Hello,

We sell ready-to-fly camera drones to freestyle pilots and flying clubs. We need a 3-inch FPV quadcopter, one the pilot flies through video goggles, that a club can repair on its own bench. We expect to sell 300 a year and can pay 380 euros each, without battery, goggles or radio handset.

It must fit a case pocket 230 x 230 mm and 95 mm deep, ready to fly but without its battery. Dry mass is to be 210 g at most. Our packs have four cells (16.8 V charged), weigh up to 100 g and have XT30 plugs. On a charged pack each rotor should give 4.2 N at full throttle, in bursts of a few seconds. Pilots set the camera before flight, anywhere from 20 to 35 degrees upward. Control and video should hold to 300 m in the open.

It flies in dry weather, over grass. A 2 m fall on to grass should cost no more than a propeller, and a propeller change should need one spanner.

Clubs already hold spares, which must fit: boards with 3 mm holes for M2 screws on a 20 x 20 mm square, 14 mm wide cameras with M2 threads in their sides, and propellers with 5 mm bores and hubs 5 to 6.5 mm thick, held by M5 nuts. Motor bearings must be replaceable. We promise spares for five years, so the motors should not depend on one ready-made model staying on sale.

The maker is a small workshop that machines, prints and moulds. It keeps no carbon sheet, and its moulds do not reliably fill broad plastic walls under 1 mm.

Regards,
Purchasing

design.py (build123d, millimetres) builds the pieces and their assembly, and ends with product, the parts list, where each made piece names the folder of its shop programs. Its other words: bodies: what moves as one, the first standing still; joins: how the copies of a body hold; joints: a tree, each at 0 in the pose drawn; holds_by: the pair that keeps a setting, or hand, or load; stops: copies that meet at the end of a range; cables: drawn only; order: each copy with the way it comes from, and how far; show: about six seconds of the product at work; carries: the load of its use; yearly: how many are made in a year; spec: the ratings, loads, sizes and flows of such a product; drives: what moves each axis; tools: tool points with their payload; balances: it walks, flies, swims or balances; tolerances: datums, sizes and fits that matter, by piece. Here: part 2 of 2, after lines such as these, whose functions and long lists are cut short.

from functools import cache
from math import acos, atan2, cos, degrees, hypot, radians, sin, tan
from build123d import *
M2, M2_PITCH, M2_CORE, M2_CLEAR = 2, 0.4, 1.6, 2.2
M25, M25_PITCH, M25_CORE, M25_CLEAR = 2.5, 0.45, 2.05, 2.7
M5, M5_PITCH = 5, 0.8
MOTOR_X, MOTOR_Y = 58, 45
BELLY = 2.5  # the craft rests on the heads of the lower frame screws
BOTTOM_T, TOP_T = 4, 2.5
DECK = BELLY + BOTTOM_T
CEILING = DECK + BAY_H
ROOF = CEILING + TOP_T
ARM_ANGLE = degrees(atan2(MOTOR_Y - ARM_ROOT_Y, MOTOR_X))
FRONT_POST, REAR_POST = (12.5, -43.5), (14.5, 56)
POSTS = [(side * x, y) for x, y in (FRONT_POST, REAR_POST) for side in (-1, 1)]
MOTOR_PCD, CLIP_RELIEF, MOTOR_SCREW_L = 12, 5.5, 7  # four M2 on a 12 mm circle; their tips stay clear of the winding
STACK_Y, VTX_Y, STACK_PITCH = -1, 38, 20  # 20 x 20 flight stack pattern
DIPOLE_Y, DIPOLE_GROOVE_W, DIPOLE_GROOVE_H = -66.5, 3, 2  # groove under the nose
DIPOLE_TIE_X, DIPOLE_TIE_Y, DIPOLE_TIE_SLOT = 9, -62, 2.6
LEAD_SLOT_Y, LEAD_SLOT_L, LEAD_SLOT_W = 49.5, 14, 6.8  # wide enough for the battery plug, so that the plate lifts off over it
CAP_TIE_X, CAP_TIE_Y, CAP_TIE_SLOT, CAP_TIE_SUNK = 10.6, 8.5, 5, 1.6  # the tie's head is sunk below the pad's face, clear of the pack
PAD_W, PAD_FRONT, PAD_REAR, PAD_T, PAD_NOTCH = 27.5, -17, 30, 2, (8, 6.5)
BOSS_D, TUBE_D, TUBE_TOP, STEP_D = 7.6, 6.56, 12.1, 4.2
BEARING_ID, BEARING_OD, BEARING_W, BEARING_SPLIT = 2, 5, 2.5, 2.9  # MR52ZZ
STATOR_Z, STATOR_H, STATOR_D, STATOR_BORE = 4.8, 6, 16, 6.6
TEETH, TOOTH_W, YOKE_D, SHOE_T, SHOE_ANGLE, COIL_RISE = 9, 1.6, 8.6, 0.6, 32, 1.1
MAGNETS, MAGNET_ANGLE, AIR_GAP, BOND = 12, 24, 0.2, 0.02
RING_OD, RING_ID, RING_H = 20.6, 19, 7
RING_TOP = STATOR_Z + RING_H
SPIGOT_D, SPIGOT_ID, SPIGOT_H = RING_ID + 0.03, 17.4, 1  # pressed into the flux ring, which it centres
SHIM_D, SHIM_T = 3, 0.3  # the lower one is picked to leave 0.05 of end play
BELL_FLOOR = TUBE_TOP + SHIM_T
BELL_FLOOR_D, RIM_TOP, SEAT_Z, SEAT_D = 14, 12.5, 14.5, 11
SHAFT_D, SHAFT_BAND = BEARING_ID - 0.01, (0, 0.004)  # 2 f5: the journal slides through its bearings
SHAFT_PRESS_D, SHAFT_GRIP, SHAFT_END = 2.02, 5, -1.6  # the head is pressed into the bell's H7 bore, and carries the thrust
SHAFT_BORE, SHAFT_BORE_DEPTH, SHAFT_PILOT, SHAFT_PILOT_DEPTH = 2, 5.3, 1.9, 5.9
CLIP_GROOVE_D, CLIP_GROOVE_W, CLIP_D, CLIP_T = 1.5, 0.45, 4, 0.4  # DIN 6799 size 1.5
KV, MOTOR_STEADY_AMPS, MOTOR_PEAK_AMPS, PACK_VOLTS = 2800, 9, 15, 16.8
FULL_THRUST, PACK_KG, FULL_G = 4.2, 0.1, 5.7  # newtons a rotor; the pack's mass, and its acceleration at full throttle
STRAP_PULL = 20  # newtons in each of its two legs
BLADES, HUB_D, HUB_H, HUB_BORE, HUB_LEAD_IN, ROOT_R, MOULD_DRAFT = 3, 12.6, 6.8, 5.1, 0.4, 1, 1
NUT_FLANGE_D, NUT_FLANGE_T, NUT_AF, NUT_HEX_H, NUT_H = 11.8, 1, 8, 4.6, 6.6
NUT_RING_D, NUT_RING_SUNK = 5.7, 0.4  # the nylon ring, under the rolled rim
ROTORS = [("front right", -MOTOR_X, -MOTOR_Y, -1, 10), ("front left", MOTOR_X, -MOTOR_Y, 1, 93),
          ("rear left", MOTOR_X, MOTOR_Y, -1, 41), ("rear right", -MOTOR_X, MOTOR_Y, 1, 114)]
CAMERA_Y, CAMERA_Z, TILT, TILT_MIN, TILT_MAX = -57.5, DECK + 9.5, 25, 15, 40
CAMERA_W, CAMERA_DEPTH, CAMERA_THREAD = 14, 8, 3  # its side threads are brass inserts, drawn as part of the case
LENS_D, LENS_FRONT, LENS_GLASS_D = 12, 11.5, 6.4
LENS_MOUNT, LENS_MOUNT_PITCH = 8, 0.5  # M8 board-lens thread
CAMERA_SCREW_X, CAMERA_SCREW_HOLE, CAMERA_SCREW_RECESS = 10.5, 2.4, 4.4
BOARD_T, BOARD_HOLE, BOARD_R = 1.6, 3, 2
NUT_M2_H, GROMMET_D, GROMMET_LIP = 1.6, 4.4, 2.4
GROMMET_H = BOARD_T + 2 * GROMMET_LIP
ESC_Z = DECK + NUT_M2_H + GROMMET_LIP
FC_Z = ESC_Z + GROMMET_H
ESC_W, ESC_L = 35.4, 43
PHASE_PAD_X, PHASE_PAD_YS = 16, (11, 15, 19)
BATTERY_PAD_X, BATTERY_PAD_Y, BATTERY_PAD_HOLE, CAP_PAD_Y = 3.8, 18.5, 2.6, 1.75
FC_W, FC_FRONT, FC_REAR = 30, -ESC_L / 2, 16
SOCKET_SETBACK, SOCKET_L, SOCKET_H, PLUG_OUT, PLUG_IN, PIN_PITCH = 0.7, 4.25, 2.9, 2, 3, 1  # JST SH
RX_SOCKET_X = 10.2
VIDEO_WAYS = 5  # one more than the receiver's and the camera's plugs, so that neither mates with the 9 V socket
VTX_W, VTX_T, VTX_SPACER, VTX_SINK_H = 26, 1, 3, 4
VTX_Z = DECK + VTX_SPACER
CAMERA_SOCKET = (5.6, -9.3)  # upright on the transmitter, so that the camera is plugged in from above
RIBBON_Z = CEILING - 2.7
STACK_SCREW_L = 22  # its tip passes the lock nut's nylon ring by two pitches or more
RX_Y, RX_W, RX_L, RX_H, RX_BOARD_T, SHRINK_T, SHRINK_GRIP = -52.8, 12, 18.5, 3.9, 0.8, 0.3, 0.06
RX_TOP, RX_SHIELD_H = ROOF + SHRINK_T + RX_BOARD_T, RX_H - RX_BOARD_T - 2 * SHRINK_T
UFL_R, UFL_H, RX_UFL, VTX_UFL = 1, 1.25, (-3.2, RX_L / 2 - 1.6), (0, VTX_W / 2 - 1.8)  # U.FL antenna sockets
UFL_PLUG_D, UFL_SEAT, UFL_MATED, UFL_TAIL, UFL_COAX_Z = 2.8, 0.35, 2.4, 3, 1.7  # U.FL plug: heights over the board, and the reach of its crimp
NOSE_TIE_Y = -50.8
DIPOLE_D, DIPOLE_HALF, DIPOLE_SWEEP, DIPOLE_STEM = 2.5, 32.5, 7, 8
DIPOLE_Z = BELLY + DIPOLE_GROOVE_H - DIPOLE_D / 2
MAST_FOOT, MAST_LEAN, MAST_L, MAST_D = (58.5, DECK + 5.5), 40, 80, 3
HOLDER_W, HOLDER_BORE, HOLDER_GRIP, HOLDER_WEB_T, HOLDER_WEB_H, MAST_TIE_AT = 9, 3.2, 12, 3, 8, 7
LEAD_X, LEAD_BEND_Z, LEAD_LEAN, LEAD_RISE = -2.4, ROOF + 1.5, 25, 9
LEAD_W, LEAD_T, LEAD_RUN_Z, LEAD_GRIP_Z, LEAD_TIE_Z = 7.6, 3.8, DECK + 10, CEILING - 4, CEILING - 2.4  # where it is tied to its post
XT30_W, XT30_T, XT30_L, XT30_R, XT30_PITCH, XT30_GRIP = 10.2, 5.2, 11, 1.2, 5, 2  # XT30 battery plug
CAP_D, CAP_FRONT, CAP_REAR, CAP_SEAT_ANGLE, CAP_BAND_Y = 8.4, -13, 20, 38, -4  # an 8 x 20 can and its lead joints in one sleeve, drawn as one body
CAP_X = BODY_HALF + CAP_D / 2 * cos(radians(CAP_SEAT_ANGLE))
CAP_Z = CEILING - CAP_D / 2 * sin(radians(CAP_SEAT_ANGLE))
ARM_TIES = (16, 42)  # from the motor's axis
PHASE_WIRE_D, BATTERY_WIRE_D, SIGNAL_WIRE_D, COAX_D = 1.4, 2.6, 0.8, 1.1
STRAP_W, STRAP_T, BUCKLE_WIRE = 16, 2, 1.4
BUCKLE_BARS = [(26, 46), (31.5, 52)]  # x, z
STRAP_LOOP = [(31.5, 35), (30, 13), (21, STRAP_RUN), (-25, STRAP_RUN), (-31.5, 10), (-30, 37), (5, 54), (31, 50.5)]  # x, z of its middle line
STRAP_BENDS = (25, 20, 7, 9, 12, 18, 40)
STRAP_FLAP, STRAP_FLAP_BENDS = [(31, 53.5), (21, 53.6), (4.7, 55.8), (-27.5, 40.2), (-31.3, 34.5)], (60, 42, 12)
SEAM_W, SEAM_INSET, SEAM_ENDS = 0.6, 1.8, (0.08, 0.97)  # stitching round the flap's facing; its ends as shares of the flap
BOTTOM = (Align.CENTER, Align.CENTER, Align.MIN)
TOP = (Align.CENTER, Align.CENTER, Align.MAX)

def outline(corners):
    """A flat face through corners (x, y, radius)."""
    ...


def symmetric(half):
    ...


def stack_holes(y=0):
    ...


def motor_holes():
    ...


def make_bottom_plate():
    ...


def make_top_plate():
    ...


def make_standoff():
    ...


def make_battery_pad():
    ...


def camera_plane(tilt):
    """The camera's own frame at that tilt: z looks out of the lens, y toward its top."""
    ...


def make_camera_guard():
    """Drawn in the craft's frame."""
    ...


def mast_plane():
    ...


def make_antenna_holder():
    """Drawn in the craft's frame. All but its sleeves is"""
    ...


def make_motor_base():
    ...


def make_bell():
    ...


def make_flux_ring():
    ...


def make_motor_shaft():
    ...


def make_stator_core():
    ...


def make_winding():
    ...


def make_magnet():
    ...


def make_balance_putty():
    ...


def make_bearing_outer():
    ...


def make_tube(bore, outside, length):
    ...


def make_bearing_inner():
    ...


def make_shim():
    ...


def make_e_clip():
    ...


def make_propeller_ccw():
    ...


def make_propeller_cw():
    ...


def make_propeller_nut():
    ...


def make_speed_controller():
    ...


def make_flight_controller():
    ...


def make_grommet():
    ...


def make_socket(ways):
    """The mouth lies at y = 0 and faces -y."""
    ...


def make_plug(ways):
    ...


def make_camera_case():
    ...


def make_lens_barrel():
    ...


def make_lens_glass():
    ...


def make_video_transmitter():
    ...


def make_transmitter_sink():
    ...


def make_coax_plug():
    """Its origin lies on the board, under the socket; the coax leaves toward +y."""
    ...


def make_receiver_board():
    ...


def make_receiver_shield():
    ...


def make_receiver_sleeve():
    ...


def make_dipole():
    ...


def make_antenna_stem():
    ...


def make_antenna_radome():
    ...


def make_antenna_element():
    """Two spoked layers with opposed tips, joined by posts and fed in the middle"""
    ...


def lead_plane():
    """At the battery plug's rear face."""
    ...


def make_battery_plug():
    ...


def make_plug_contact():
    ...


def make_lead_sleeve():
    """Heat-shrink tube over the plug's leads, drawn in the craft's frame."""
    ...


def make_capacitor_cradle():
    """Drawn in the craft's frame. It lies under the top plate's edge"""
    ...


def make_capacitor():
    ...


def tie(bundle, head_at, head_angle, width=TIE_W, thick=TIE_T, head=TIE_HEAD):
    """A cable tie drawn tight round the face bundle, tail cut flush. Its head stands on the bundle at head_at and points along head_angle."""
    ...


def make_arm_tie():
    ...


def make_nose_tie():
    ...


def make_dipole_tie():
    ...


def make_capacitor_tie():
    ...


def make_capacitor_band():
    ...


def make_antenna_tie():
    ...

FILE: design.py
def make_lead_tie():
    half, back_y = LEAD_W / 2, REAR_POST[1] + HOLDER_WEB_T / 2
    return tie(outline(symmetric([(half, LEAD_SLOT_Y - LEAD_T / 2, XT30_R + SHRINK_T), (half, back_y, 0)])), (-half, back_y - HOLDER_WEB_T), 180)


def buckle_plane():
    (x0, z0), (x1, z1) = BUCKLE_BARS
    return Plane(((x0 + x1) / 2, STACK_Y, (z0 + z1) / 2), (x1 - x0, 0, z1 - z0), (z0 - z1, 0, x1 - x0))


def make_buckle():
    (x0, z0), (x1, z1) = BUCKLE_BARS
    with BuildPart() as buckle:
        with BuildSketch(mode=Mode.PRIVATE) as ring:
            RectangleRounded(hypot(x1 - x0, z1 - z0), STRAP_W + 2 * BUCKLE_WIRE, BUCKLE_WIRE)
        path = ring.wire()
        with BuildSketch(Plane(path @ 0, z_dir=path % 0)):
            Circle(BUCKLE_WIRE / 2)
        sweep(path=path)
    return buckle.part


def make_strap():
    """Round the whole body, through the buckle and back on itself."""
    seam = Wire(FilletPolyline(STRAP_FLAP, radius=STRAP_FLAP_BENDS).edges()).offset_2d(STRAP_T / 2, side=Side.RIGHT, closed=False).trim(*SEAM_ENDS)
    with BuildPart() as strap:
        with BuildSketch(Plane.XZ):
            for corners, bends in (([BUCKLE_BARS[0], *STRAP_LOOP], STRAP_BENDS), (STRAP_FLAP, STRAP_FLAP_BENDS)):
                with BuildLine():
                    FilletPolyline(corners, radius=bends)
                    offset(amount=STRAP_T / 2)
                make_face()
            with Locations(*BUCKLE_BARS):
                Circle(BUCKLE_WIRE / 2 + STRAP_T)
                Circle(BUCKLE_WIRE / 2 + 0.02, mode=Mode.SUBTRACT)
        extrude(amount=STRAP_W / 2, both=True)
        for side in (-1, 1):
            with BuildSketch(Plane.XZ.offset(side * (STRAP_W / 2 - SEAM_INSET))):
                with BuildLine():
                    add(seam)
                    offset(amount=SEAM_W / 2)
                make_face()
            extrude(amount=SEAM_W / 2, both=True, mode=Mode.SUBTRACT)
        with BuildSketch(Plane.XZ):
            with Locations(seam @ 0, seam @ 1):
                Circle(SEAM_W / 2 + 0.05)
        extrude(amount=STRAP_W / 2 - SEAM_INSET + SEAM_W, both=True, mode=Mode.SUBTRACT)
    return strap.part


# ---------------------------------------------------------------- standard screws and nuts


def make_screw(d, length, head_d, head_h, key, button=False):
    with BuildPart() as screw:
        if button:
            with BuildSketch(Plane.XZ):
                with BuildLine():
                    Polyline((0.38 * d, head_h), (0, head_h), (0, 0), (head_d / 2, 0), (head_d / 2, 0.2))
                    RadiusArc((head_d / 2, 0.2), (0.38 * d, head_h), -d)
                make_face()
            revolve(axis=Axis.Z)
        else:
            Cylinder(head_d / 2, head_h, align=BOTTOM)
            chamfer(screw.edges().group_by(Axis.Z)[-1], 0.15)
        Cylinder(d / 2, length, align=TOP)
        chamfer(screw.edges().group_by(Axis.Z)[0], 0.12 * d)
        with BuildSketch(Plane.XY.offset(head_h)):
            RegularPolygon(key / 2, 6, major_radius=False)
        extrude(amount=-0.55 * head_h, mode=Mode.SUBTRACT)
    return screw.part


def make_nut_m2(collar=0):
    with BuildPart() as nut:
        with BuildSketch():
            RegularPolygon(2, 6, major_radius=False)
        extrude(amount=NUT_M2_H)
        if collar:
            Cylinder(1.9, NUT_M2_H + collar, align=BOTTOM)
            chamfer(nut.edges().group_by(Axis.Z)[-1], 0.3)
        Hole(M2 / 2)
    return nut.part


# ---------------------------------------------------------------- places

ESC_TOP, FC_TOP, VTX_TOP = ESC_Z + BOARD_T, FC_Z + BOARD_T, VTX_Z + VTX_T
STACK_PORTS = [Pos(0, STACK_Y - ESC_L / 2 + SOCKET_SETBACK, ESC_TOP), Pos(0, STACK_Y + FC_FRONT + SOCKET_SETBACK, FC_TOP)]
SERIAL_PORT = Pos(RX_SOCKET_X, STACK_Y + FC_FRONT + SOCKET_SETBACK, FC_TOP)
VIDEO_PORTS = [Pos(0, STACK_Y + FC_REAR - SOCKET_SETBACK, FC_TOP) * Rot(Z=180), Pos(0, VTX_Y - VTX_W / 2 + SOCKET_SETBACK, VTX_TOP)]
CAMERA_PORT = Pos(CAMERA_SOCKET[0] + SOCKET_H / 2, VTX_Y + CAMERA_SOCKET[1], VTX_TOP + SOCKET_L) * Rot(Z=90) * Rot(X=-90)
COAX_PORTS = [Pos(RX_UFL[0], RX_Y + RX_UFL[1], RX_TOP), Pos(VTX_UFL[0], VTX_Y + VTX_UFL[1], VTX_TOP)]
AXES = [Pos(x, y, DECK) for _, x, y, _, _ in ROTORS]
STATORS = [at * Rot(Z=90 * k) for k, at in enumerate(AXES)]
SPINNERS = [Pos(x, y, DECK) * Rot(Z=angle) for _, x, y, _, angle in ROTORS]
UPSIDE_DOWN = Rot(X=180)


def along_arm(x, y, distance, across=0.0, z=DECK):
    """A point on the arm of the motor at x, y: distance inward from its axis, across toward the brace."""
    c, s = cos(radians(ARM_ANGLE)), sin(radians(ARM_ANGLE))
    return Vector(x / MOTOR_X * (MOTOR_X - distance * c - across * s), y / MOTOR_Y * (MOTOR_Y - distance * s + across * c), z)


def arm_tie_places(y):
    return [Plane(along_arm(x, y, d, z=BELLY), across := along_arm(x, y, 0, 1) - along_arm(x, y, 0), across.cross(Vector(0, 0, 1))).location
            for x in (-MOTOR_X, MOTOR_X) for d in ARM_TIES]


if __name__ == "__main__":
    base, bell, ring, shaft, magnet = make_motor_base(), make_bell(), make_flux_ring(), make_motor_shaft(), make_magnet()
    core, winding, outer, inner, shim, clip = make_stator_core(), make_winding(), make_bearing_outer(), make_bearing_inner(), make_shim(), make_e_clip()
    cw, ccw, prop_nut, standoff, grommet, arm_tie = make_propeller_cw(), make_propeller_ccw(), make_propeller_nut(), make_standoff(), make_grommet(), make_arm_tie()
    m2x6, m2x12, motor_screw, stack_screw = (make_screw(M2, length, 3.8, 2, 1.5) for length in (6, 12, MOTOR_SCREW_L, STACK_SCREW_L))
    frame_screw, top_screw = make_screw(M25, 10, 4.5, 2.5, 2), make_screw(M25, 8, 4.7, 1.4, 1.5, button=True)
    nut, lock_nut, spacer = make_nut_m2(), make_nut_m2(0.6), make_tube(M2_CLEAR, 4, VTX_SPACER)
    socket_8, plug_8, socket_4, plug_4, contact, dipole_tie = make_socket(8), make_plug(8), make_socket(4), make_plug(4), make_plug_contact(), make_dipole_tie()
    camera, mast, lead = camera_plane(TILT).location, mast_plane().location, lead_plane().location
    putty, coax_plug, video_socket, video_plug = make_balance_putty(), make_coax_plug(), make_socket(VIDEO_WAYS), make_plug(VIDEO_WAYS)
    bearing_heights = (0, TUBE_TOP - BEARING_W)
    assembly = Compound(children=[
        Pos(0, 0, BELLY) * make_bottom_plate(),  # Bottom plate-1
        Pos(0, 0, CEILING) * make_top_plate(),  # Top plate-1
        Pos(0, 0, ROOF) * make_battery_pad(),  # Battery pad-1
        *[Pos(x, y, DECK) * standoff for x, y in POSTS],  # Standoff
        *[Pos(x, y, BELLY) * UPSIDE_DOWN * frame_screw for x, y in POSTS],  # Frame screw
        *[Pos(x, y, ROOF) * top_screw for x, y in POSTS],  # Top screw
        *[at * base for at in STATORS],  # Motor base
        *[at * Pos(0, 0, STATOR_Z) * core for at in STATORS],  # Stator core
        *[at * Pos(0, 0, STATOR_Z) * winding for at in STATORS],  # Winding
        *[at * Pos(0, 0, z) * outer for at in STATORS for z in bearing_heights],  # Bearing outer ring
        *[at * Pos(0, 0, z) * inner for at in SPINNERS for z in bearing_heights],  # Bearing inner ring
        *[Pos(x, y, BELLY) * UPSIDE_DOWN * motor_screw for x, y in motor_holes()],  # Motor screw
        *[at * bell for at in SPINNERS],  # Bell
        *[at * shaft for at in SPINNERS],  # Motor shaft
        *[at * Pos(0, 0, STATOR_Z) * ring for at in SPINNERS],  # Flux ring
        *[at * Pos(0, 0, STATOR_Z) * Rot(Z=360 / MAGNETS * k - MAGNET_ANGLE / 2) * magnet for at in SPINNERS for k in range(MAGNETS)],  # Magnet
        *[at * Pos(0, 0, STATOR_Z) * Rot(Z=MAGNET_ANGLE / 2) * putty for at in SPINNERS],  # Balance putty
        *[at * Pos(0, 0, z) * shim for at in SPINNERS for z in (-SHIM_T, TUBE_TOP)],  # Shim
        *[at * Pos(0, 0, -SHIM_T - CLIP_T) * clip for at in AXES],  # E-clip
        *[at * Pos(0, 0, SEAT_Z) * cw for at in SPINNERS[0::2]],  # Propeller CW
        *[at * Pos(0, 0, SEAT_Z) * ccw for at in SPINNERS[1::2]],  # Propeller CCW
        *[at * Pos(0, 0, SEAT_Z + HUB_H) * prop_nut for at in SPINNERS[0::2]],  # Silver nut
        *[at * Pos(0, 0, SEAT_Z + HUB_H) * prop_nut for at in SPINNERS[1::2]],  # Black nut
        *[Pos(x, y, BELLY) * UPSIDE_DOWN * stack_screw for x, y in stack_holes(STACK_Y)],  # Stack screw
        *[Pos(x, y, DECK) * nut for x, y in stack_holes(STACK_Y)],  # Stack nut
        *[Pos(x, y, z - GROMMET_LIP) * grommet for z in (ESC_Z, FC_Z) for x, y in stack_holes(STACK_Y)],  # Grommet
        Pos(0, STACK_Y, ESC_Z) * make_speed_controller(),  # Speed controller-1
        Pos(0, STACK_Y, FC_Z) * make_flight_controller(),  # Flight controller-1
        *[Pos(x, y, FC_TOP + GROMMET_LIP) * lock_nut for x, y in stack_holes(STACK_Y)],  # Lock nut
        *[at * socket_8 for at in STACK_PORTS],  # Stack socket
        *[at * plug_8 for at in STACK_PORTS],  # Stack plug
        SERIAL_PORT * socket_4,  # Serial socket-1
        SERIAL_PORT * plug_4,  # Serial plug-1
        *[at * video_socket for at in VIDEO_PORTS],  # Video socket
        *[at * video_plug for at in VIDEO_PORTS],  # Video plug
        *[Pos(x, y, BELLY) * UPSIDE_DOWN * m2x12 for x, y in stack_holes(VTX_Y)],  # Transmitter screw
        *[Pos(x, y, DECK) * spacer for x, y in stack_holes(VTX_Y)],  # Spacer
        Pos(0, VTX_Y, VTX_Z) * make_video_transmitter(),  # Video transmitter-1
        Pos(0, VTX_Y, VTX_TOP) * make_transmitter_sink(),  # Transmitter sink-1
        CAMERA_PORT * make_socket(4),  # Camera socket-1
        CAMERA_PORT * make_plug(4),  # Camera plug-1
        *[Pos(x, y, VTX_TOP) * lock_nut for x, y in stack_holes(VTX_Y)],  # Lock nut
        make_camera_guard(),  # Camera guard-1
        camera * make_camera_case(),  # Camera case-1
        camera * make_lens_barrel(),  # Lens barrel-1
        camera * Pos(0, 0, LENS_FRONT - 1.5) * make_lens_glass(),  # Lens glass-1
        *[Pos(side * CAMERA_SCREW_X, CAMERA_Y, CAMERA_Z) * Rot(Y=90 * side) * m2x6 for side in (-1, 1)],  # Camera screw
        make_antenna_holder(),  # Antenna holder-1
        mast * make_antenna_stem(),  # Antenna stem-1
        mast * Pos(0, 0, MAST_L) * make_antenna_radome(),  # Antenna cap-1
        mast * Pos(0, 0, MAST_L) * make_antenna_element(),  # Antenna element-1
        mast * Pos(0, 0, MAST_TIE_AT) * make_antenna_tie(),  # Antenna tie-1
        Pos(0, RX_Y, ROOF) * make_receiver_sleeve(),  # Receiver sleeve-1
        Pos(0, RX_Y, ROOF + SHRINK_T) * make_receiver_board(),  # Receiver board-1
        Pos(0, RX_Y + 0.7, RX_TOP) * make_receiver_shield(),  # Receiver shield-1
        *[at * coax_plug for at in COAX_PORTS],  # Coax plug
        Pos(0, NOSE_TIE_Y) * Rot(X=90) * make_nose_tie(),  # Nose tie-1
        Pos(0, DIPOLE_Y, DIPOLE_Z) * make_dipole(),  # Dipole-1
        *[Plane.YZ.offset(side * DIPOLE_TIE_X).location * dipole_tie for side in (-1, 1)],  # Dipole tie
        *[at * arm_tie for at in arm_tie_places(-MOTOR_Y)],  # Red tie
        *[at * arm_tie for at in arm_tie_places(MOTOR_Y)],  # Black tie
        Pos(CAP_X, CAP_FRONT, CAP_Z) * Rot(X=-90) * make_capacitor(),  # Capacitor-1
        Pos(0, CAP_TIE_Y) * Rot(X=90) * make_capacitor_tie(),  # Capacitor tie-1
        make_capacitor_cradle(),  # Capacitor cradle-1
        Pos(0, CAP_BAND_Y) * Rot(X=90) * make_capacitor_band(),  # Capacitor band-1
        make_lead_sleeve(),  # Lead sleeve-1
        Pos(LEAD_X, 0, LEAD_TIE_Z) * make_lead_tie(),  # Lead tie-1
        lead * make_battery_plug(),  # Battery plug-1
        *[lead * Pos(side * XT30_PITCH / 2, 0) * contact for side in (-1, 1)],  # Plug contact
        Pos(0, STACK_Y) * make_strap(),  # Strap-1
        buckle_plane().location * make_buckle(),  # Buckle-1
    ])


# ---------------------------------------------------------------- product


def copies(name, first, last=None):
    return [f"{name}-{k}" for k in (range(first, last + 1) if last else range(1, first + 1))]


def put(names, way=None, travel=30, **more):
    return {"put": names if isinstance(names, list) else [names], **({"from": way, "travel": travel} if way else {}), **more}


def bought(name, material, finish, grams, **more):
    return {"bought": name, "material": material, "finish": finish, "grams": grams, **more}


def locked(screw):
    return {"bought": f"{screw} with thread lock", "finish": "blackened steel"}


def thread(male, d, pitch, start, end):
    return {"male": male, "d": d, "pitch": pitch, "from": start, "to": end}


def trade_screw(length, grams):
    """A length between the standard ones, as sold for model aircraft."""
    return bought(f"socket cap screw M2 x {length}, threaded to the head, with thread lock", "steel", "blackened steel", grams,
                  threads=[thread(True, M2, M2_PITCH, [0, 0, 0], [0, 0, -length])])


def cable(d, colour, *way):
    """way: (point, direction) on the frame, or (point, direction, body)."""
    return {"d": d, "finish": f"{colour} rubber", "through": [[body[0] if body else "frame", [*Vector(at)], [*Vector(to).normalized()]] for at, to, *body in way]}


def pin(port, k, ways):
    """Where wire k leaves the plug in that port."""
    return (port * Pos((k - (ways - 1) / 2) * PIN_PITCH, -PLUG_OUT, SOCKET_H / 2)).position


def coax_end(port):
    return (port * Pos(0, UFL_TAIL, UFL_COAX_Z)).position


def phase_leads(x, y):
    inward, lying = along_arm(x, y, 1) - along_arm(x, y, 0), DECK + PHASE_WIRE_D / 2 + 0.03
    for k, pad_y in enumerate(PHASE_PAD_YS):
        across = (k - 1) * PHASE_WIRE_D
        pad = Vector(x / MOTOR_X * PHASE_PAD_X, STACK_Y + y / MOTOR_Y * pad_y, ESC_Z)
        last = along_arm(x, y, ARM_TIES[1] + 1, across, lying)
        chord = (pad - last).normalized()
        yield cable(PHASE_WIRE_D, "black", (along_arm(x, y, 6, across, DECK + STATOR_Z - COIL_RISE - 0.3), inward - Vector(0, 0, 0.5)),
                    (along_arm(x, y, ARM_TIES[0] - 3, across, lying), inward), (last, inward), (pad, chord * 2 * chord.dot(inward) - inward))


def receiver_leads():
    """Four twisted wires from the receiver over the top plate's edge to the flight controller."""
    over = ROOF + 2.1
    lay = [((0.3, -37, over), (0, 1, 0.1), (1, 0, 0)), ((5.5, -30.8, over), (1, 0.1, -0.05), (0, -1, 0)), ((13, -32, over - 0.3), (1, -0.25, -0.1), (0, -1, 0)),
           ((17.6, -33.5, CEILING - 0.5), (0, -0.1, -1), (0, -1, 0)), ((13.5, -32.5, FC_TOP + 2.5), (-1, 0.7, -0.35), (-0.6, -1, 0))]
    for k, (colour, start) in enumerate((("#c8281e", 210), ("#e6b422", 120), ("white", 300), ("black", 30))):
        way = [(((k - 1) * PIN_PITCH, RX_Y + RX_L / 2 - 1.2, RX_TOP + SIGNAL_WIRE_D / 2 + 0.05), (0, 1, 0))]
        for n, (at, to, side) in enumerate(lay):
            across = Plane(at, Vector(side) - Vector(to) * Vector(side).dot(Vector(to)) / Vector(to).length ** 2, to)
            turn = radians(start + 45 * n)
            way.append((across.from_local_coords((0.6 * cos(turn), 0.6 * sin(turn))), to))
        yield cable(SIGNAL_WIRE_D, colour, *way, (pin(SERIAL_PORT, k, 4), (0, 1, 0)))


def motor_steps(k):
    rings = [[f"Bearing outer ring-{n}", f"Bearing inner ring-{n}"] for n in (2 * k - 1, 2 * k)]
    return [{"group": f"bell {k}", "steps": [put(f"Bell-{k}"), put(f"Motor shaft-{k}", DOWN), put(f"Flux ring-{k}", DOWN),
                                             put(copies("Magnet", MAGNETS * (k - 1) + 1, MAGNETS * k), DOWN), put(f"Balance putty-{k}", in_place="poured"),
                                             put(f"Shim-{2 * k}", DOWN)]},
            {"group": f"motor {k}", "steps": [put(f"Motor base-{k}"), put(rings[0], DOWN), put(rings[1], UP), put([f"Stator core-{k}", f"Winding-{k}"], UP),
                                              put(f"@bell {k}", UP), put(f"Shim-{2 * k - 1}", DOWN), put(f"E-clip-{k}", [-1, 0, 0], 12)]},
            put(f"@motor {k}", UP), put(copies("Motor screw", 4 * k - 3, 4 * k), DOWN)]


def rotor_copies(k):
    hand, colour = ("CW", "Silver") if k % 2 else ("CCW", "Black")
    return [f"Bell-{k}", f"Motor shaft-{k}", f"Flux ring-{k}", f"Balance putty-{k}", f"E-clip-{k}", f"Propeller {hand}-{(k + 1) // 2}", f"{colour} nut-{(k + 1) // 2}",
            *copies("Magnet", MAGNETS * (k - 1) + 1, MAGNETS * k), *copies("Shim", 2 * k - 1, 2 * k), *copies("Bearing inner ring", 2 * k - 1, 2 * k)]


def fly(seconds, **turns):
    return {"move": {name: 360 * turns[name.replace(" ", "_")] for name, *_ in ROTORS}, "seconds": seconds, "steady": True}


UP, DOWN, AHEAD, ASTERN = [0, 0, 1], [0, 0, -1], [0, -1, 0], [0, 1, 0]
MAST_WAY, LEAD_WAY = [*mast_plane().z_dir], [*lead_plane().z_dir]
CAPACITOR_ASIDE = {"Capacitor-1": [CAP_D, 0, 0]}
TORQUE_PER_AMP = 60 / (6.283 * KV)
STATOR_UNIT = "wound brushless motor stator 1606, 9 slots, 0.2 mm laminations, 2800 KV, 16.8 V 15 A"
BEARING_UNIT = "ball bearing MR52ZZ 2 x 5 x 2.5"
CAMERA_UNIT = "nano FPV camera 14 x 14, 2.1 mm lens, 3.3 V 0.5 W"
VTX_UNIT = "5.8 GHz video transmitter 20 x 20 with heat sink, 9 V 3 W"
ANTENNA_UNIT = "5.8 GHz circularly polarised antenna, 85 mm, U.FL"
RX_UNIT = "2.4 GHz nano radio receiver, 5 V 0.3 W"
XT30_UNIT = "XT30 male battery plug, 30 A, 60 A peak"
STRAP_UNIT = "hook-and-loop battery strap 16 x 280 with steel buckle"
TIE_UNIT, SMALL_TIE_UNIT = "cable tie 2.5 x 100, nylon, 80 N", "cable tie 1.8 x 60, nylon, 36 N"
NUT_UNIT, NUT_THREAD = "flanged nylon-insert lock nut M5, DIN 6926", [thread(False, M5, M5_PITCH, [0, 0, 0], [0, 0, NUT_H - NUT_RING_SUNK])]
CARBON, RED_PRINT, ORANGE = "#232325 plastic", "#cf4426 plastic", "#e8821e anodised aluminium"

product = {
    "name": "3-inch FPV quadcopter",
    "yearly": 300,
    "pieces": {
        "Bottom plate": {"folder": "bottom_plate", "material": "FR4", "finish": CARBON},
        "Top plate": {"folder": "top_plate", "material": "phenolic laminate", "finish": CARBON},
        "Battery pad": {"folder": "battery_pad", "material": "rubber EPDM", "finish": "black rubber"},
        "Standoff": {"folder": "standoff", "material": "aluminium 6061-T6", "finish": "black anodised aluminium"},
        "Camera guard": {"folder": "camera_guard", "material": "PA12", "finish": RED_PRINT},
        "Antenna holder": {"folder": "antenna_holder", "material": "PA12", "finish": RED_PRINT},
        "Capacitor cradle": {"folder": "capacitor_cradle", "material": "PA12", "finish": "black plastic"},
        "Motor base": {"folder": "motor_base", "material": "aluminium 6061-T6", "finish": ORANGE},
        "Bell": {"folder": "bell", "material": "aluminium 7075-T6", "finish": ORANGE},
        "Flux ring": {"folder": "flux_ring", "material": "mild steel S235", "finish": "black paint"},
        "Motor shaft": {"folder": "motor_shaft", "material": "stainless steel 420", "finish": "stainless steel"},
        "Propeller CW": {"folder": "propeller_cw", "material": "PC", "finish": "#b81c2c plastic"},
        "Propeller CCW": {"folder": "propeller_ccw", "material": "PC", "finish": "#b81c2c plastic"},
        "Speed controller": {"folder": "speed_controller", "material": "FR4", "finish": "black plastic"},
        "Flight controller": {"folder": "flight_controller", "material": "FR4", "finish": "black plastic"},
        "Stator core": bought(STATOR_UNIT, "electrical steel", "#3f6b55 paint", 3.6),
        "Winding": bought(STATOR_UNIT, "copper", "copper", 2.8),
        "Magnet": bought("arc magnet NdFeB N52H, 19 x 16.4 x 6, 24 degrees", "neodymium", "nickel", 0.21),
        "Balance putty": bought("epoxy resin balancing putty", "epoxy resin", "#2f62b0 plastic", 0.01),
        "Bearing outer ring": bought(BEARING_UNIT, "bearing steel", "steel", 0.15),
        "Bearing inner ring": bought(BEARING_UNIT, "bearing steel", "steel", 0.05),
        "Shim": bought("shim washer 2 x 3 x 0.3, brass", "brass", "brass", 0.01),
        "E-clip": {"bought": "DIN6799 1.5"},
        "Silver nut": bought(NUT_UNIT, "steel", "zinc steel", 2, threads=NUT_THREAD),
        "Black nut": bought(NUT_UNIT, "steel", "blackened steel", 2, threads=NUT_THREAD),
        "Motor screw": trade_screw(MOTOR_SCREW_L, 0.25),
        # Fitted dry: the patch locks it in the camera's brass insert, and holds again after each change of tilt
        "Camera screw": {"bought": "ISO4762 M2x6 with nylon patch", "finish": "blackened steel"},
        "Transmitter screw": {"bought": "ISO4762 M2x12", "finish": "blackened steel"},
        "Stack screw": trade_screw(STACK_SCREW_L, 0.6),
        "Frame screw": locked("ISO4762 M2.5x10"),
        "Top screw": locked("ISO7380 M2.5x8"),
        "Stack nut": {"bought": "ISO4032 M2"},
        "Lock nut": {"bought": "ISO10511 M2"},
        "Spacer": bought("nylon spacer M2 x 3, outside 4", "PA6", "black plastic", 0.03),
        "Grommet": bought("silicone damping grommet M2, for a 3 mm hole", "silicone", "#3a6fc4 rubber", 0.07),
        "Stack socket": bought("JST SH socket SM08B-SRSS-TB, 8 ways", "PA6", "#e8e2d0 plastic", 0.15),
        "Stack plug": bought("JST SH plug SHR-08V-S, 8 ways", "PA6", "white plastic", 0.08),
        "Serial socket": bought("JST SH socket SM04B-SRSS-TB, 4 ways", "PA6", "#e8e2d0 plastic", 0.09),
        "Serial plug": bought("JST SH plug SHR-04V-S, 4 ways", "PA6", "white plastic", 0.05),
        "Video socket": bought("JST SH socket SM05B-SRSS-TB, 5 ways", "PA6", "#e8e2d0 plastic", 0.1),
        "Video plug": bought("JST SH plug SHR-05V-S, 5 ways", "PA6", "white plastic", 0.06),
        "Camera socket": bought("JST SH socket BM04B-SRSS-TB, 4 ways, top entry", "PA6", "#e8e2d0 plastic", 0.09),
        "Camera plug": bought("JST SH plug SHR-04V-S, 4 ways, on the ribbon", "PA6", "white plastic", 0.05),
        "Coax plug": bought("U.FL plug, crimped on 1.1 mm coax", "brass", "gold", 0.04),
        "Camera case": bought(CAMERA_UNIT, "ABS", "black plastic", 1.8, threads=[
            thread(False, LENS_MOUNT, LENS_MOUNT_PITCH, [0, 0, CAMERA_DEPTH / 2], [0, 0, 0]),
            *[thread(False, M2, M2_PITCH, [side * CAMERA_W / 2, 0, 0], [side * (CAMERA_W / 2 - CAMERA_THREAD), 0, 0]) for side in (-1, 1)]]),
        "Lens barrel": bought(CAMERA_UNIT, "ABS", "black plastic", 1.4, threads=[thread(True, LENS_MOUNT, LENS_MOUNT_PITCH, [0, 0, 0], [0, 0, CAMERA_DEPTH / 2])]),
        "Lens glass": bought(CAMERA_UNIT, "glass", "#10141c paint", 0.2),
        "Video transmitter": bought(VTX_UNIT, "FR4", "#1c2a22 plastic", 3.2),
        "Transmitter sink": bought(VTX_UNIT, "aluminium", "black anodised aluminium", 2.4),
        "Antenna stem": bought(ANTENNA_UNIT, "PVC", "black plastic", 1.2),
        "Antenna cap": bought(ANTENNA_UNIT, "PC", "#7c141a plastic", 0.8),
        "Antenna element": bought(ANTENNA_UNIT, "brass", "brass", 0.4),
        "Receiver sleeve": bought("clear heat-shrink tube 12 mm, 2:1", "PET", "clear", 0.15),
        "Receiver board": bought(RX_UNIT, "FR4", "#8a8d90 plastic", 0.5),
        "Receiver shield": bought(RX_UNIT, "nickel silver", "nickel", 0.2),
        "Dipole": bought("2.4 GHz T dipole antenna 65 mm, U.FL", "PVC", "black plastic", 0.7),
        "Capacitor": bought("low-ESR electrolytic capacitor 470 uF 25 V, sleeved, with flying leads", "aluminium", "#b8901c plastic", 2.2),
        "Battery plug": bought(XT30_UNIT, "PA6", "#e8b820 plastic", 0.4),
        "Plug contact": bought(XT30_UNIT, "brass", "gold", 0.3),
        "Lead sleeve": bought("heat-shrink tube 12 mm, 3:1", "rubber", "black rubber", 0.25),
        "Strap": bought(STRAP_UNIT, "fabric", "black fabric", 3.2),
        "Buckle": bought(STRAP_UNIT, "steel", "#d9b48c chrome", 0.6),
        "Red tie": bought(TIE_UNIT, "pa66", "#c8301e plastic", 0.12, flexible=True),
        "Black tie": bought(TIE_UNIT, "pa66", "black plastic", 0.12, flexible=True),
        "Nose tie": bought(TIE_UNIT, "pa66", "black plastic", 0.25, flexible=True),
        "Capacitor tie": bought(TIE_UNIT, "pa66", "black plastic", 0.15, flexible=True),
        "Antenna tie": bought(TIE_UNIT, "pa66", "black plastic", 0.1, flexible=True),
        "Lead tie": bought(TIE_UNIT, "pa66", "black plastic", 0.12, flexible=True),
        "Capacitor band": bought(SMALL_TIE_UNIT, "pa66", "black plastic", 0.07, flexible=True),
        "Dipole tie": bought(SMALL_TIE_UNIT, "pa66", "black plastic", 0.06, flexible=True),
    },
    "tolerances": {
        "Motor shaft": {"features": [{"at": [SHAFT_PRESS_D / 2, 0, BELL_FLOOR + SHAFT_GRIP / 2], "size": "h5"}, {"at": [SHAFT_D / 2, 0, TUBE_TOP / 2], "size": [*SHAFT_BAND]}]},
        "Bell": {"features": [{"at": [0, 0, BELL_FLOOR + SHAFT_GRIP / 2], "d": SHAFT_BORE, "size": "H7"}, {"at": [SPIGOT_D / 2, 0, RING_TOP - SPIGOT_H / 2], "size": "js7"}]},
        "Flux ring": {"features": [{"at": [RING_ID / 2, 0, RING_H - SPIGOT_H / 2], "size": "JS7"}]},
    },
    "bodies": {
        "frame": ["Bottom plate-1"],
        **{f"{name} rotor": rotor_copies(k) for k, (name, *_) in enumerate(ROTORS, 1)},
        "camera": ["Camera case-1", "Lens barrel-1", "Lens glass-1", *copies("Camera screw", 2)],
    },

    "joins": [
        *[join for k in range(1, 5) for join in (
            [f"Stator core-{k}", f"Motor base-{k}", "glue"], [f"Motor shaft-{k}", f"Bell-{k}", "press"], [f"Flux ring-{k}", f"Bell-{k}", "press"],
            [f"Balance putty-{k}", f"Flux ring-{k}", "glue"],
            *[[name, f"Motor base-{k}", "press"] for name in copies("Bearing outer ring", 2 * k - 1, 2 * k)],
            # The inner rings are a push fit on the shaft, so that the bell pulls off once its E-clip is out
            *[[name, f"Motor shaft-{k}", "press"] for name in copies("Bearing inner ring", 2 * k - 1, 2 * k)],
            *[[name, f"{seat}-{k}", "glue"] for name in copies("Magnet", MAGNETS * (k - 1) + 1, MAGNETS * k) for seat in ("Flux ring", "Bell")],
            [f"E-clip-{k}", f"Motor shaft-{k}", "snap"])],
        ["Battery pad-1", "Top plate-1", "glue"], ["Capacitor cradle-1", "Top plate-1", "glue"], ["Lens glass-1", "Lens barrel-1", "glue"],
        *[[name, f"Standoff-{k}", "press"] for name, posts in (("Camera guard-1", (1, 2)), ("Antenna holder-1", (3, 4))) for k in posts],
        ["Stack socket-1", "Speed controller-1", "solder"], ["Stack socket-2", "Flight controller-1", "solder"],
        ["Serial socket-1", "Flight controller-1", "solder"], ["Video socket-1", "Flight controller-1", "solder"], ["Video socket-2", "Video transmitter-1", "solder"],
        ["Camera socket-1", "Video transmitter-1", "solder"],
        # The plugs hold by their friction lock and pull out by hand
        *[[f"{kind} plug-{k}", f"{kind} socket-{k}", "press"] for kind, count in (("Stack", 2), ("Serial", 1), ("Video", 2), ("Camera", 1)) for k in range(1, count + 1)],
        ["Coax plug-1", "Receiver board-1", "press"], ["Coax plug-2", "Video transmitter-1", "press"],
        ["Receiver sleeve-1", "Receiver board-1", "press"],  # shrunk on with hot air, over the mated plug
        ["Antenna tie-1", "Antenna holder-1", "tie"], ["Antenna tie-1", "Antenna stem-1", "tie"], ["Lead tie-1", "Antenna holder-1", "tie"], ["Lead tie-1", "Lead sleeve-1", "tie"],
        *[[name, "Bottom plate-1", "tie"] for name in (*copies("Red tie", 4), *copies("Black tie", 4), *copies("Dipole tie", 2))],
        *[[name, "Dipole-1", "tie"] for name in copies("Dipole tie", 2)],
        ["Nose tie-1", "Top plate-1", "tie"], ["Nose tie-1", "Receiver sleeve-1", "tie"],
        ["Capacitor tie-1", "Top plate-1", "tie"], ["Capacitor tie-1", "Capacitor-1", "tie"], ["Capacitor band-1", "Top plate-1", "tie"], ["Capacitor band-1", "Capacitor-1", "tie"],
        ["Lead sleeve-1", "Battery plug-1", "press"],  # shrunk on with hot air; a pull on the plug goes through its two soldered leads
    ],
    "joints": [
        *[{"name": name, "type": "hinge", "on": "frame", "moves": f"{name} rotor", "at": [x, y, DECK + TUBE_TOP / 2], "axis": [0, 0, hand]} for name, x, y, hand, _ in ROTORS],
        {"name": "camera tilt", "type": "hinge", "on": "frame", "moves": "camera", "at": [0, CAMERA_Y, CAMERA_Z], "axis": [-1, 0, 0],
         "range": [TILT_MIN - TILT, TILT_MAX - TILT], "holds_by": ["Camera screw-1", "Camera guard-1"]},
    ],
    "stops": [{"joint": "camera tilt", "at": TILT_MIN - TILT, "between": ["Lens barrel-1", "Camera guard-1"]},
              {"joint": "camera tilt", "at": TILT_MAX - TILT, "between": ["Camera case-1", "Camera guard-1"]}],
    "drives": [{"joint": name, "by": [f"Stator core-{k}", f"Flux ring-{k}"], "rated": round(TORQUE_PER_AMP * MOTOR_STEADY_AMPS, 3),
                "peak": round(TORQUE_PER_AMP * MOTOR_PEAK_AMPS, 2), "speed": 6 * KV * PACK_VOLTS, "brake": False} for k, (name, *_) in enumerate(ROTORS, 1)],
    "tools": [{"on": "Battery pad-1", "at": [0, STACK_Y, ROOF + PAD_T], "payload_kg": PACK_KG}],
    "carries": [{"on": ["Battery pad-1"], "newtons": round(9.81 * PACK_KG * FULL_G) + 2 * STRAP_PULL}],
    "balances": True,
    # Supply rails
    #   VBAT  four-cell pack (strapped on for flight) through the XT30, 10.5 to 16.8 V; 5 A in a hover, 48 A for the seconds of full throttle, 60 A peak.
    #         16 AWG leads; 470 uF and an 18 V surge diode across it. The lead still lacks the fuse that it needs before release; the flight controller reads the pack's voltage
    #   9 V   speed controller's regulator from VBAT, 15 mA: its four gate drivers, so that no spike of the pack rail reaches a gate
    #   3.3 V speed controller's regulator from VBAT, 25 mA: its four processors
    #   5 V   flight controller's step-down converter, 1 A, or USB, each through a diode of its own, so that neither feeds the other or VBAT:
    #         receiver and the 3.3 V regulator (processor, gyro, barometer, log memory, 150 mA)
    #   9 V   flight controller's step-down converter, 1 A: video transmitter, which feeds the camera
    # Motors: each has a three-phase bridge on the speed controller, 15 A peak, and three 24 AWG leads along its arm; back-EMF gives the rotor's position
    # Stack harness: VBAT and ground twice, and four DShot signals. Receiver, four ways: 5 V, ground and a serial pair
    # Transmitter, five ways: 9 V and its return, a serial pair and its ground. USB: an ESD array at the socket clamps both data lines and VBUS
    # Camera: ribbon over the stack to its plug on the transmitter. Antennas: 50 ohm coax with U.FL plugs
    # Stop: the radio's disarm switch or loss of signal cuts all four bridges; unplugging isolates
    "cables": [
        *[lead for _, x, y, _, _ in ROTORS for lead in phase_leads(x, y)],
        *[cable(BATTERY_WIRE_D, colour, ((side * BATTERY_PAD_X, STACK_Y + BATTERY_PAD_Y, ESC_TOP + 0.6), (0.3 * side, 1, 0.7)), ((LEAD_X + 0.5 + side * 2.9, 30, LEAD_RUN_Z), (LEAD_X - side * 1.4, 20, 0)),
                ((LEAD_X + side * 2.2, LEAD_SLOT_Y - 8.2, LEAD_RUN_Z), (-0.05, 1, 0)), ((LEAD_X + side * 2, LEAD_SLOT_Y, LEAD_RUN_Z + 8.2), UP),
                (lead_plane().from_local_coords((side * XT30_PITCH / 2, 0, -2)), LEAD_WAY)) for side, colour in ((1, "#c8281e"), (-1, "black"))],
        *[cable(1.2, colour, ((CAP_X + 0.8 * side, CAP_REAR, CAP_Z), ASTERN), ((CAP_X + 0.8 * side, CAP_REAR + 4.3, CAP_Z - 4.3), DOWN),
                ((CAP_X + 0.8 * side, CAP_REAR, CAP_Z - 8.6), AHEAD), ((CAP_X + 0.8 * side - 0.6, 8, CAP_Z - 8.6), AHEAD),
                ((PHASE_PAD_X, STACK_Y - side * CAP_PAD_Y, ESC_TOP), (-0.4, -1, -1))) for side, colour in ((1, "#8c1c18"), (-1, "black"))],
        *[cable(SIGNAL_WIRE_D, colour, (low := pin(STACK_PORTS[0], k, 8), AHEAD), (low + (0, -GROMMET_H / 2, GROMMET_H / 2), UP), (pin(STACK_PORTS[1], k, 8), ASTERN))
          for k, colour in enumerate(("#c8281e", "#c8281e", "black", "black", "white", "white", "white", "white"))],
        *receiver_leads(),
        *[cable(SIGNAL_WIRE_D, colour, (high := pin(VIDEO_PORTS[0], VIDEO_WAYS - 1 - k, VIDEO_WAYS), ASTERN), ((high + (low := pin(VIDEO_PORTS[1], k, VIDEO_WAYS))) / 2, DOWN), (low, ASTERN))
          for k, colour in enumerate(("#c8281e", "black", "#e6b422", "white", "black"))],
        cable(1.2, "black", (camera_plane(TILT).from_local_coords((0, -3.5, -CAMERA_DEPTH / 2 - 0.6)), camera_plane(TILT).z_dir * -1, "camera"),
              ((2.5, -45, DECK + 3.5), (0.3, 1, 0)), ((5, -35, DECK + 10.5), (0.1, 0.5, 1)), ((CAMERA_SOCKET[0], -26, RIBBON_Z), ASTERN), ((CAMERA_SOCKET[0], 21.5, RIBBON_Z), ASTERN),
              (pin(CAMERA_PORT, 0, 1), DOWN)),
        cable(COAX_D, "black", ((0, DIPOLE_Y - 1.4 + DIPOLE_STEM, DIPOLE_Z + 0.3), ASTERN), ((-1, -52, DECK - 1.5), (-0.1, 1, 0.6)), ((RX_UFL[0], -39, DECK + 7.5), (0, 1, 1)),
              ((RX_UFL[0], -35.5, CEILING - 1), UP), (coax_end(COAX_PORTS[0]), AHEAD)),
        cable(COAX_D, "black", ((0, *MAST_FOOT), mast_plane().z_dir * -1), ((0, MAST_FOOT[0] - 2.8, MAST_FOOT[1] - 1), (0, -1, 0.1)), (coax_end(COAX_PORTS[1]), AHEAD)),
    ],
    "order": [
        put("Bottom plate-1"),
        put(copies("Stack screw", 4) + copies("Transmitter screw", 4), DOWN), put(copies("Stack nut", 4) + copies("Spacer", 4), UP),
        put(copies("Standoff", 4), UP), put(copies("Frame screw", 4), DOWN),
        *[step for k in range(1, 5) for step in motor_steps(k)],
        put("Dipole-1", DOWN), put(copies("Dipole tie", 2), in_place="tied"),
        {"group": "transmitter", "steps": [put(["Video transmitter-1", "Transmitter sink-1"]), put(["Video socket-2", "Camera socket-1"], UP), put("Video plug-2", AHEAD, 8)]},
        put("@transmitter", UP), put(copies("Lock nut", 5, 8), UP),
        {"group": "speed controller", "steps": [put("Speed controller-1"), put("Stack socket-1", UP), put(copies("Grommet", 4), UP, 10)]},
        # The capacitor is soldered to the speed controller on the bench, and hangs beside it on its leads until it is tied
        put("@speed controller", UP), put("Capacitor-1", UP),
        # The motor leads are pushed up through their pads and soldered from above while the board lies open, then tied
        put(copies("Red tie", 4) + copies("Black tie", 4), in_place="tied"),
        {"group": "flight controller", "steps": [put("Flight controller-1"), put(["Stack socket-2", "Serial socket-1", "Video socket-1"], UP), put(copies("Grommet", 5, 8), UP, 10)]},
        put("@flight controller", UP, aside=CAPACITOR_ASIDE), put(copies("Lock nut", 4), UP),
        put([*copies("Stack plug", 2), "Serial plug-1"], AHEAD, 8), put("Video plug-1", ASTERN, 8),
        {"group": "camera", "steps": [put("Camera guard-1"), put(["Camera case-1", "Lens barrel-1", "Lens glass-1"], ASTERN),
                                      put("Camera screw-1", [-1, 0, 0], 12), put("Camera screw-2", [1, 0, 0], 12)]},
        put("@camera", UP), put("Camera plug-1", UP), put("Antenna holder-1", UP),
        put(["Antenna stem-1", "Antenna cap-1", "Antenna element-1"], MAST_WAY), put("Antenna tie-1", in_place="tied"), put("Coax plug-2", path=[[0, 0, 2], [0, -3, 6], [0, 0, 15]]),
        # The lead comes in with the speed controller, to which it is soldered, and is only stood up and tied here
        {"group": "battery lead", "steps": [put("Lead sleeve-1"), put(["Battery plug-1", *copies("Plug contact", 2)], LEAD_WAY, 15)]},
        put("@battery lead", UP, 10), put("Lead tie-1", in_place="tied"),
        {"group": "top plate", "steps": [put("Top plate-1"), put("Capacitor cradle-1", DOWN)]},
        put("@top plate", path=[[0, 0, TOP_T + 0.5], [LEAD_X, 0, 0], [25 * part for part in LEAD_WAY]], aside=CAPACITOR_ASIDE), put(copies("Top screw", 4), UP, 15),
        put(["Capacitor tie-1", "Capacitor band-1"], in_place="tied"), put("Battery pad-1", UP),
        # The dipole's coax is led up through both plates and plugged on before the sleeve is slid over
        {"group": "receiver", "steps": [put(["Receiver board-1", "Receiver shield-1"]), put("Coax plug-1", UP), put("Receiver sleeve-1", AHEAD)]},
        put("@receiver", UP), put("Nose tie-1", in_place="tied"),
        put(["Strap-1", "Buckle-1"], in_place="threaded"),
        put(copies("Propeller CW", 2) + copies("Propeller CCW", 2), UP), put(copies("Silver nut", 2) + copies("Black nut", 2), UP),
    ],
    "show": [
        {"move": {"camera tilt": TILT_MIN - TILT}, "seconds": 0.5}, {"move": {"camera tilt": TILT_MAX - TILT}, "seconds": 0.8},
        fly(0.8, front_right=1, front_left=1, rear_left=1, rear_right=1), fly(1.2, front_right=4, front_left=4, rear_left=4, rear_right=4),
        fly(1, front_right=6, front_left=6, rear_left=7, rear_right=7), fly(1, front_right=8, front_left=9, rear_left=10, rear_right=9),
        fly(1, front_right=11, front_left=11, rear_left=13, rear_right=11),
    ],
    "spec": {
        "grams": 202,
        "volts": PACK_VOLTS,
        "loads": [{"on": name, "newtons": FULL_THRUST, "way": UP} for name in copies("Bell", 4)],
    },
}
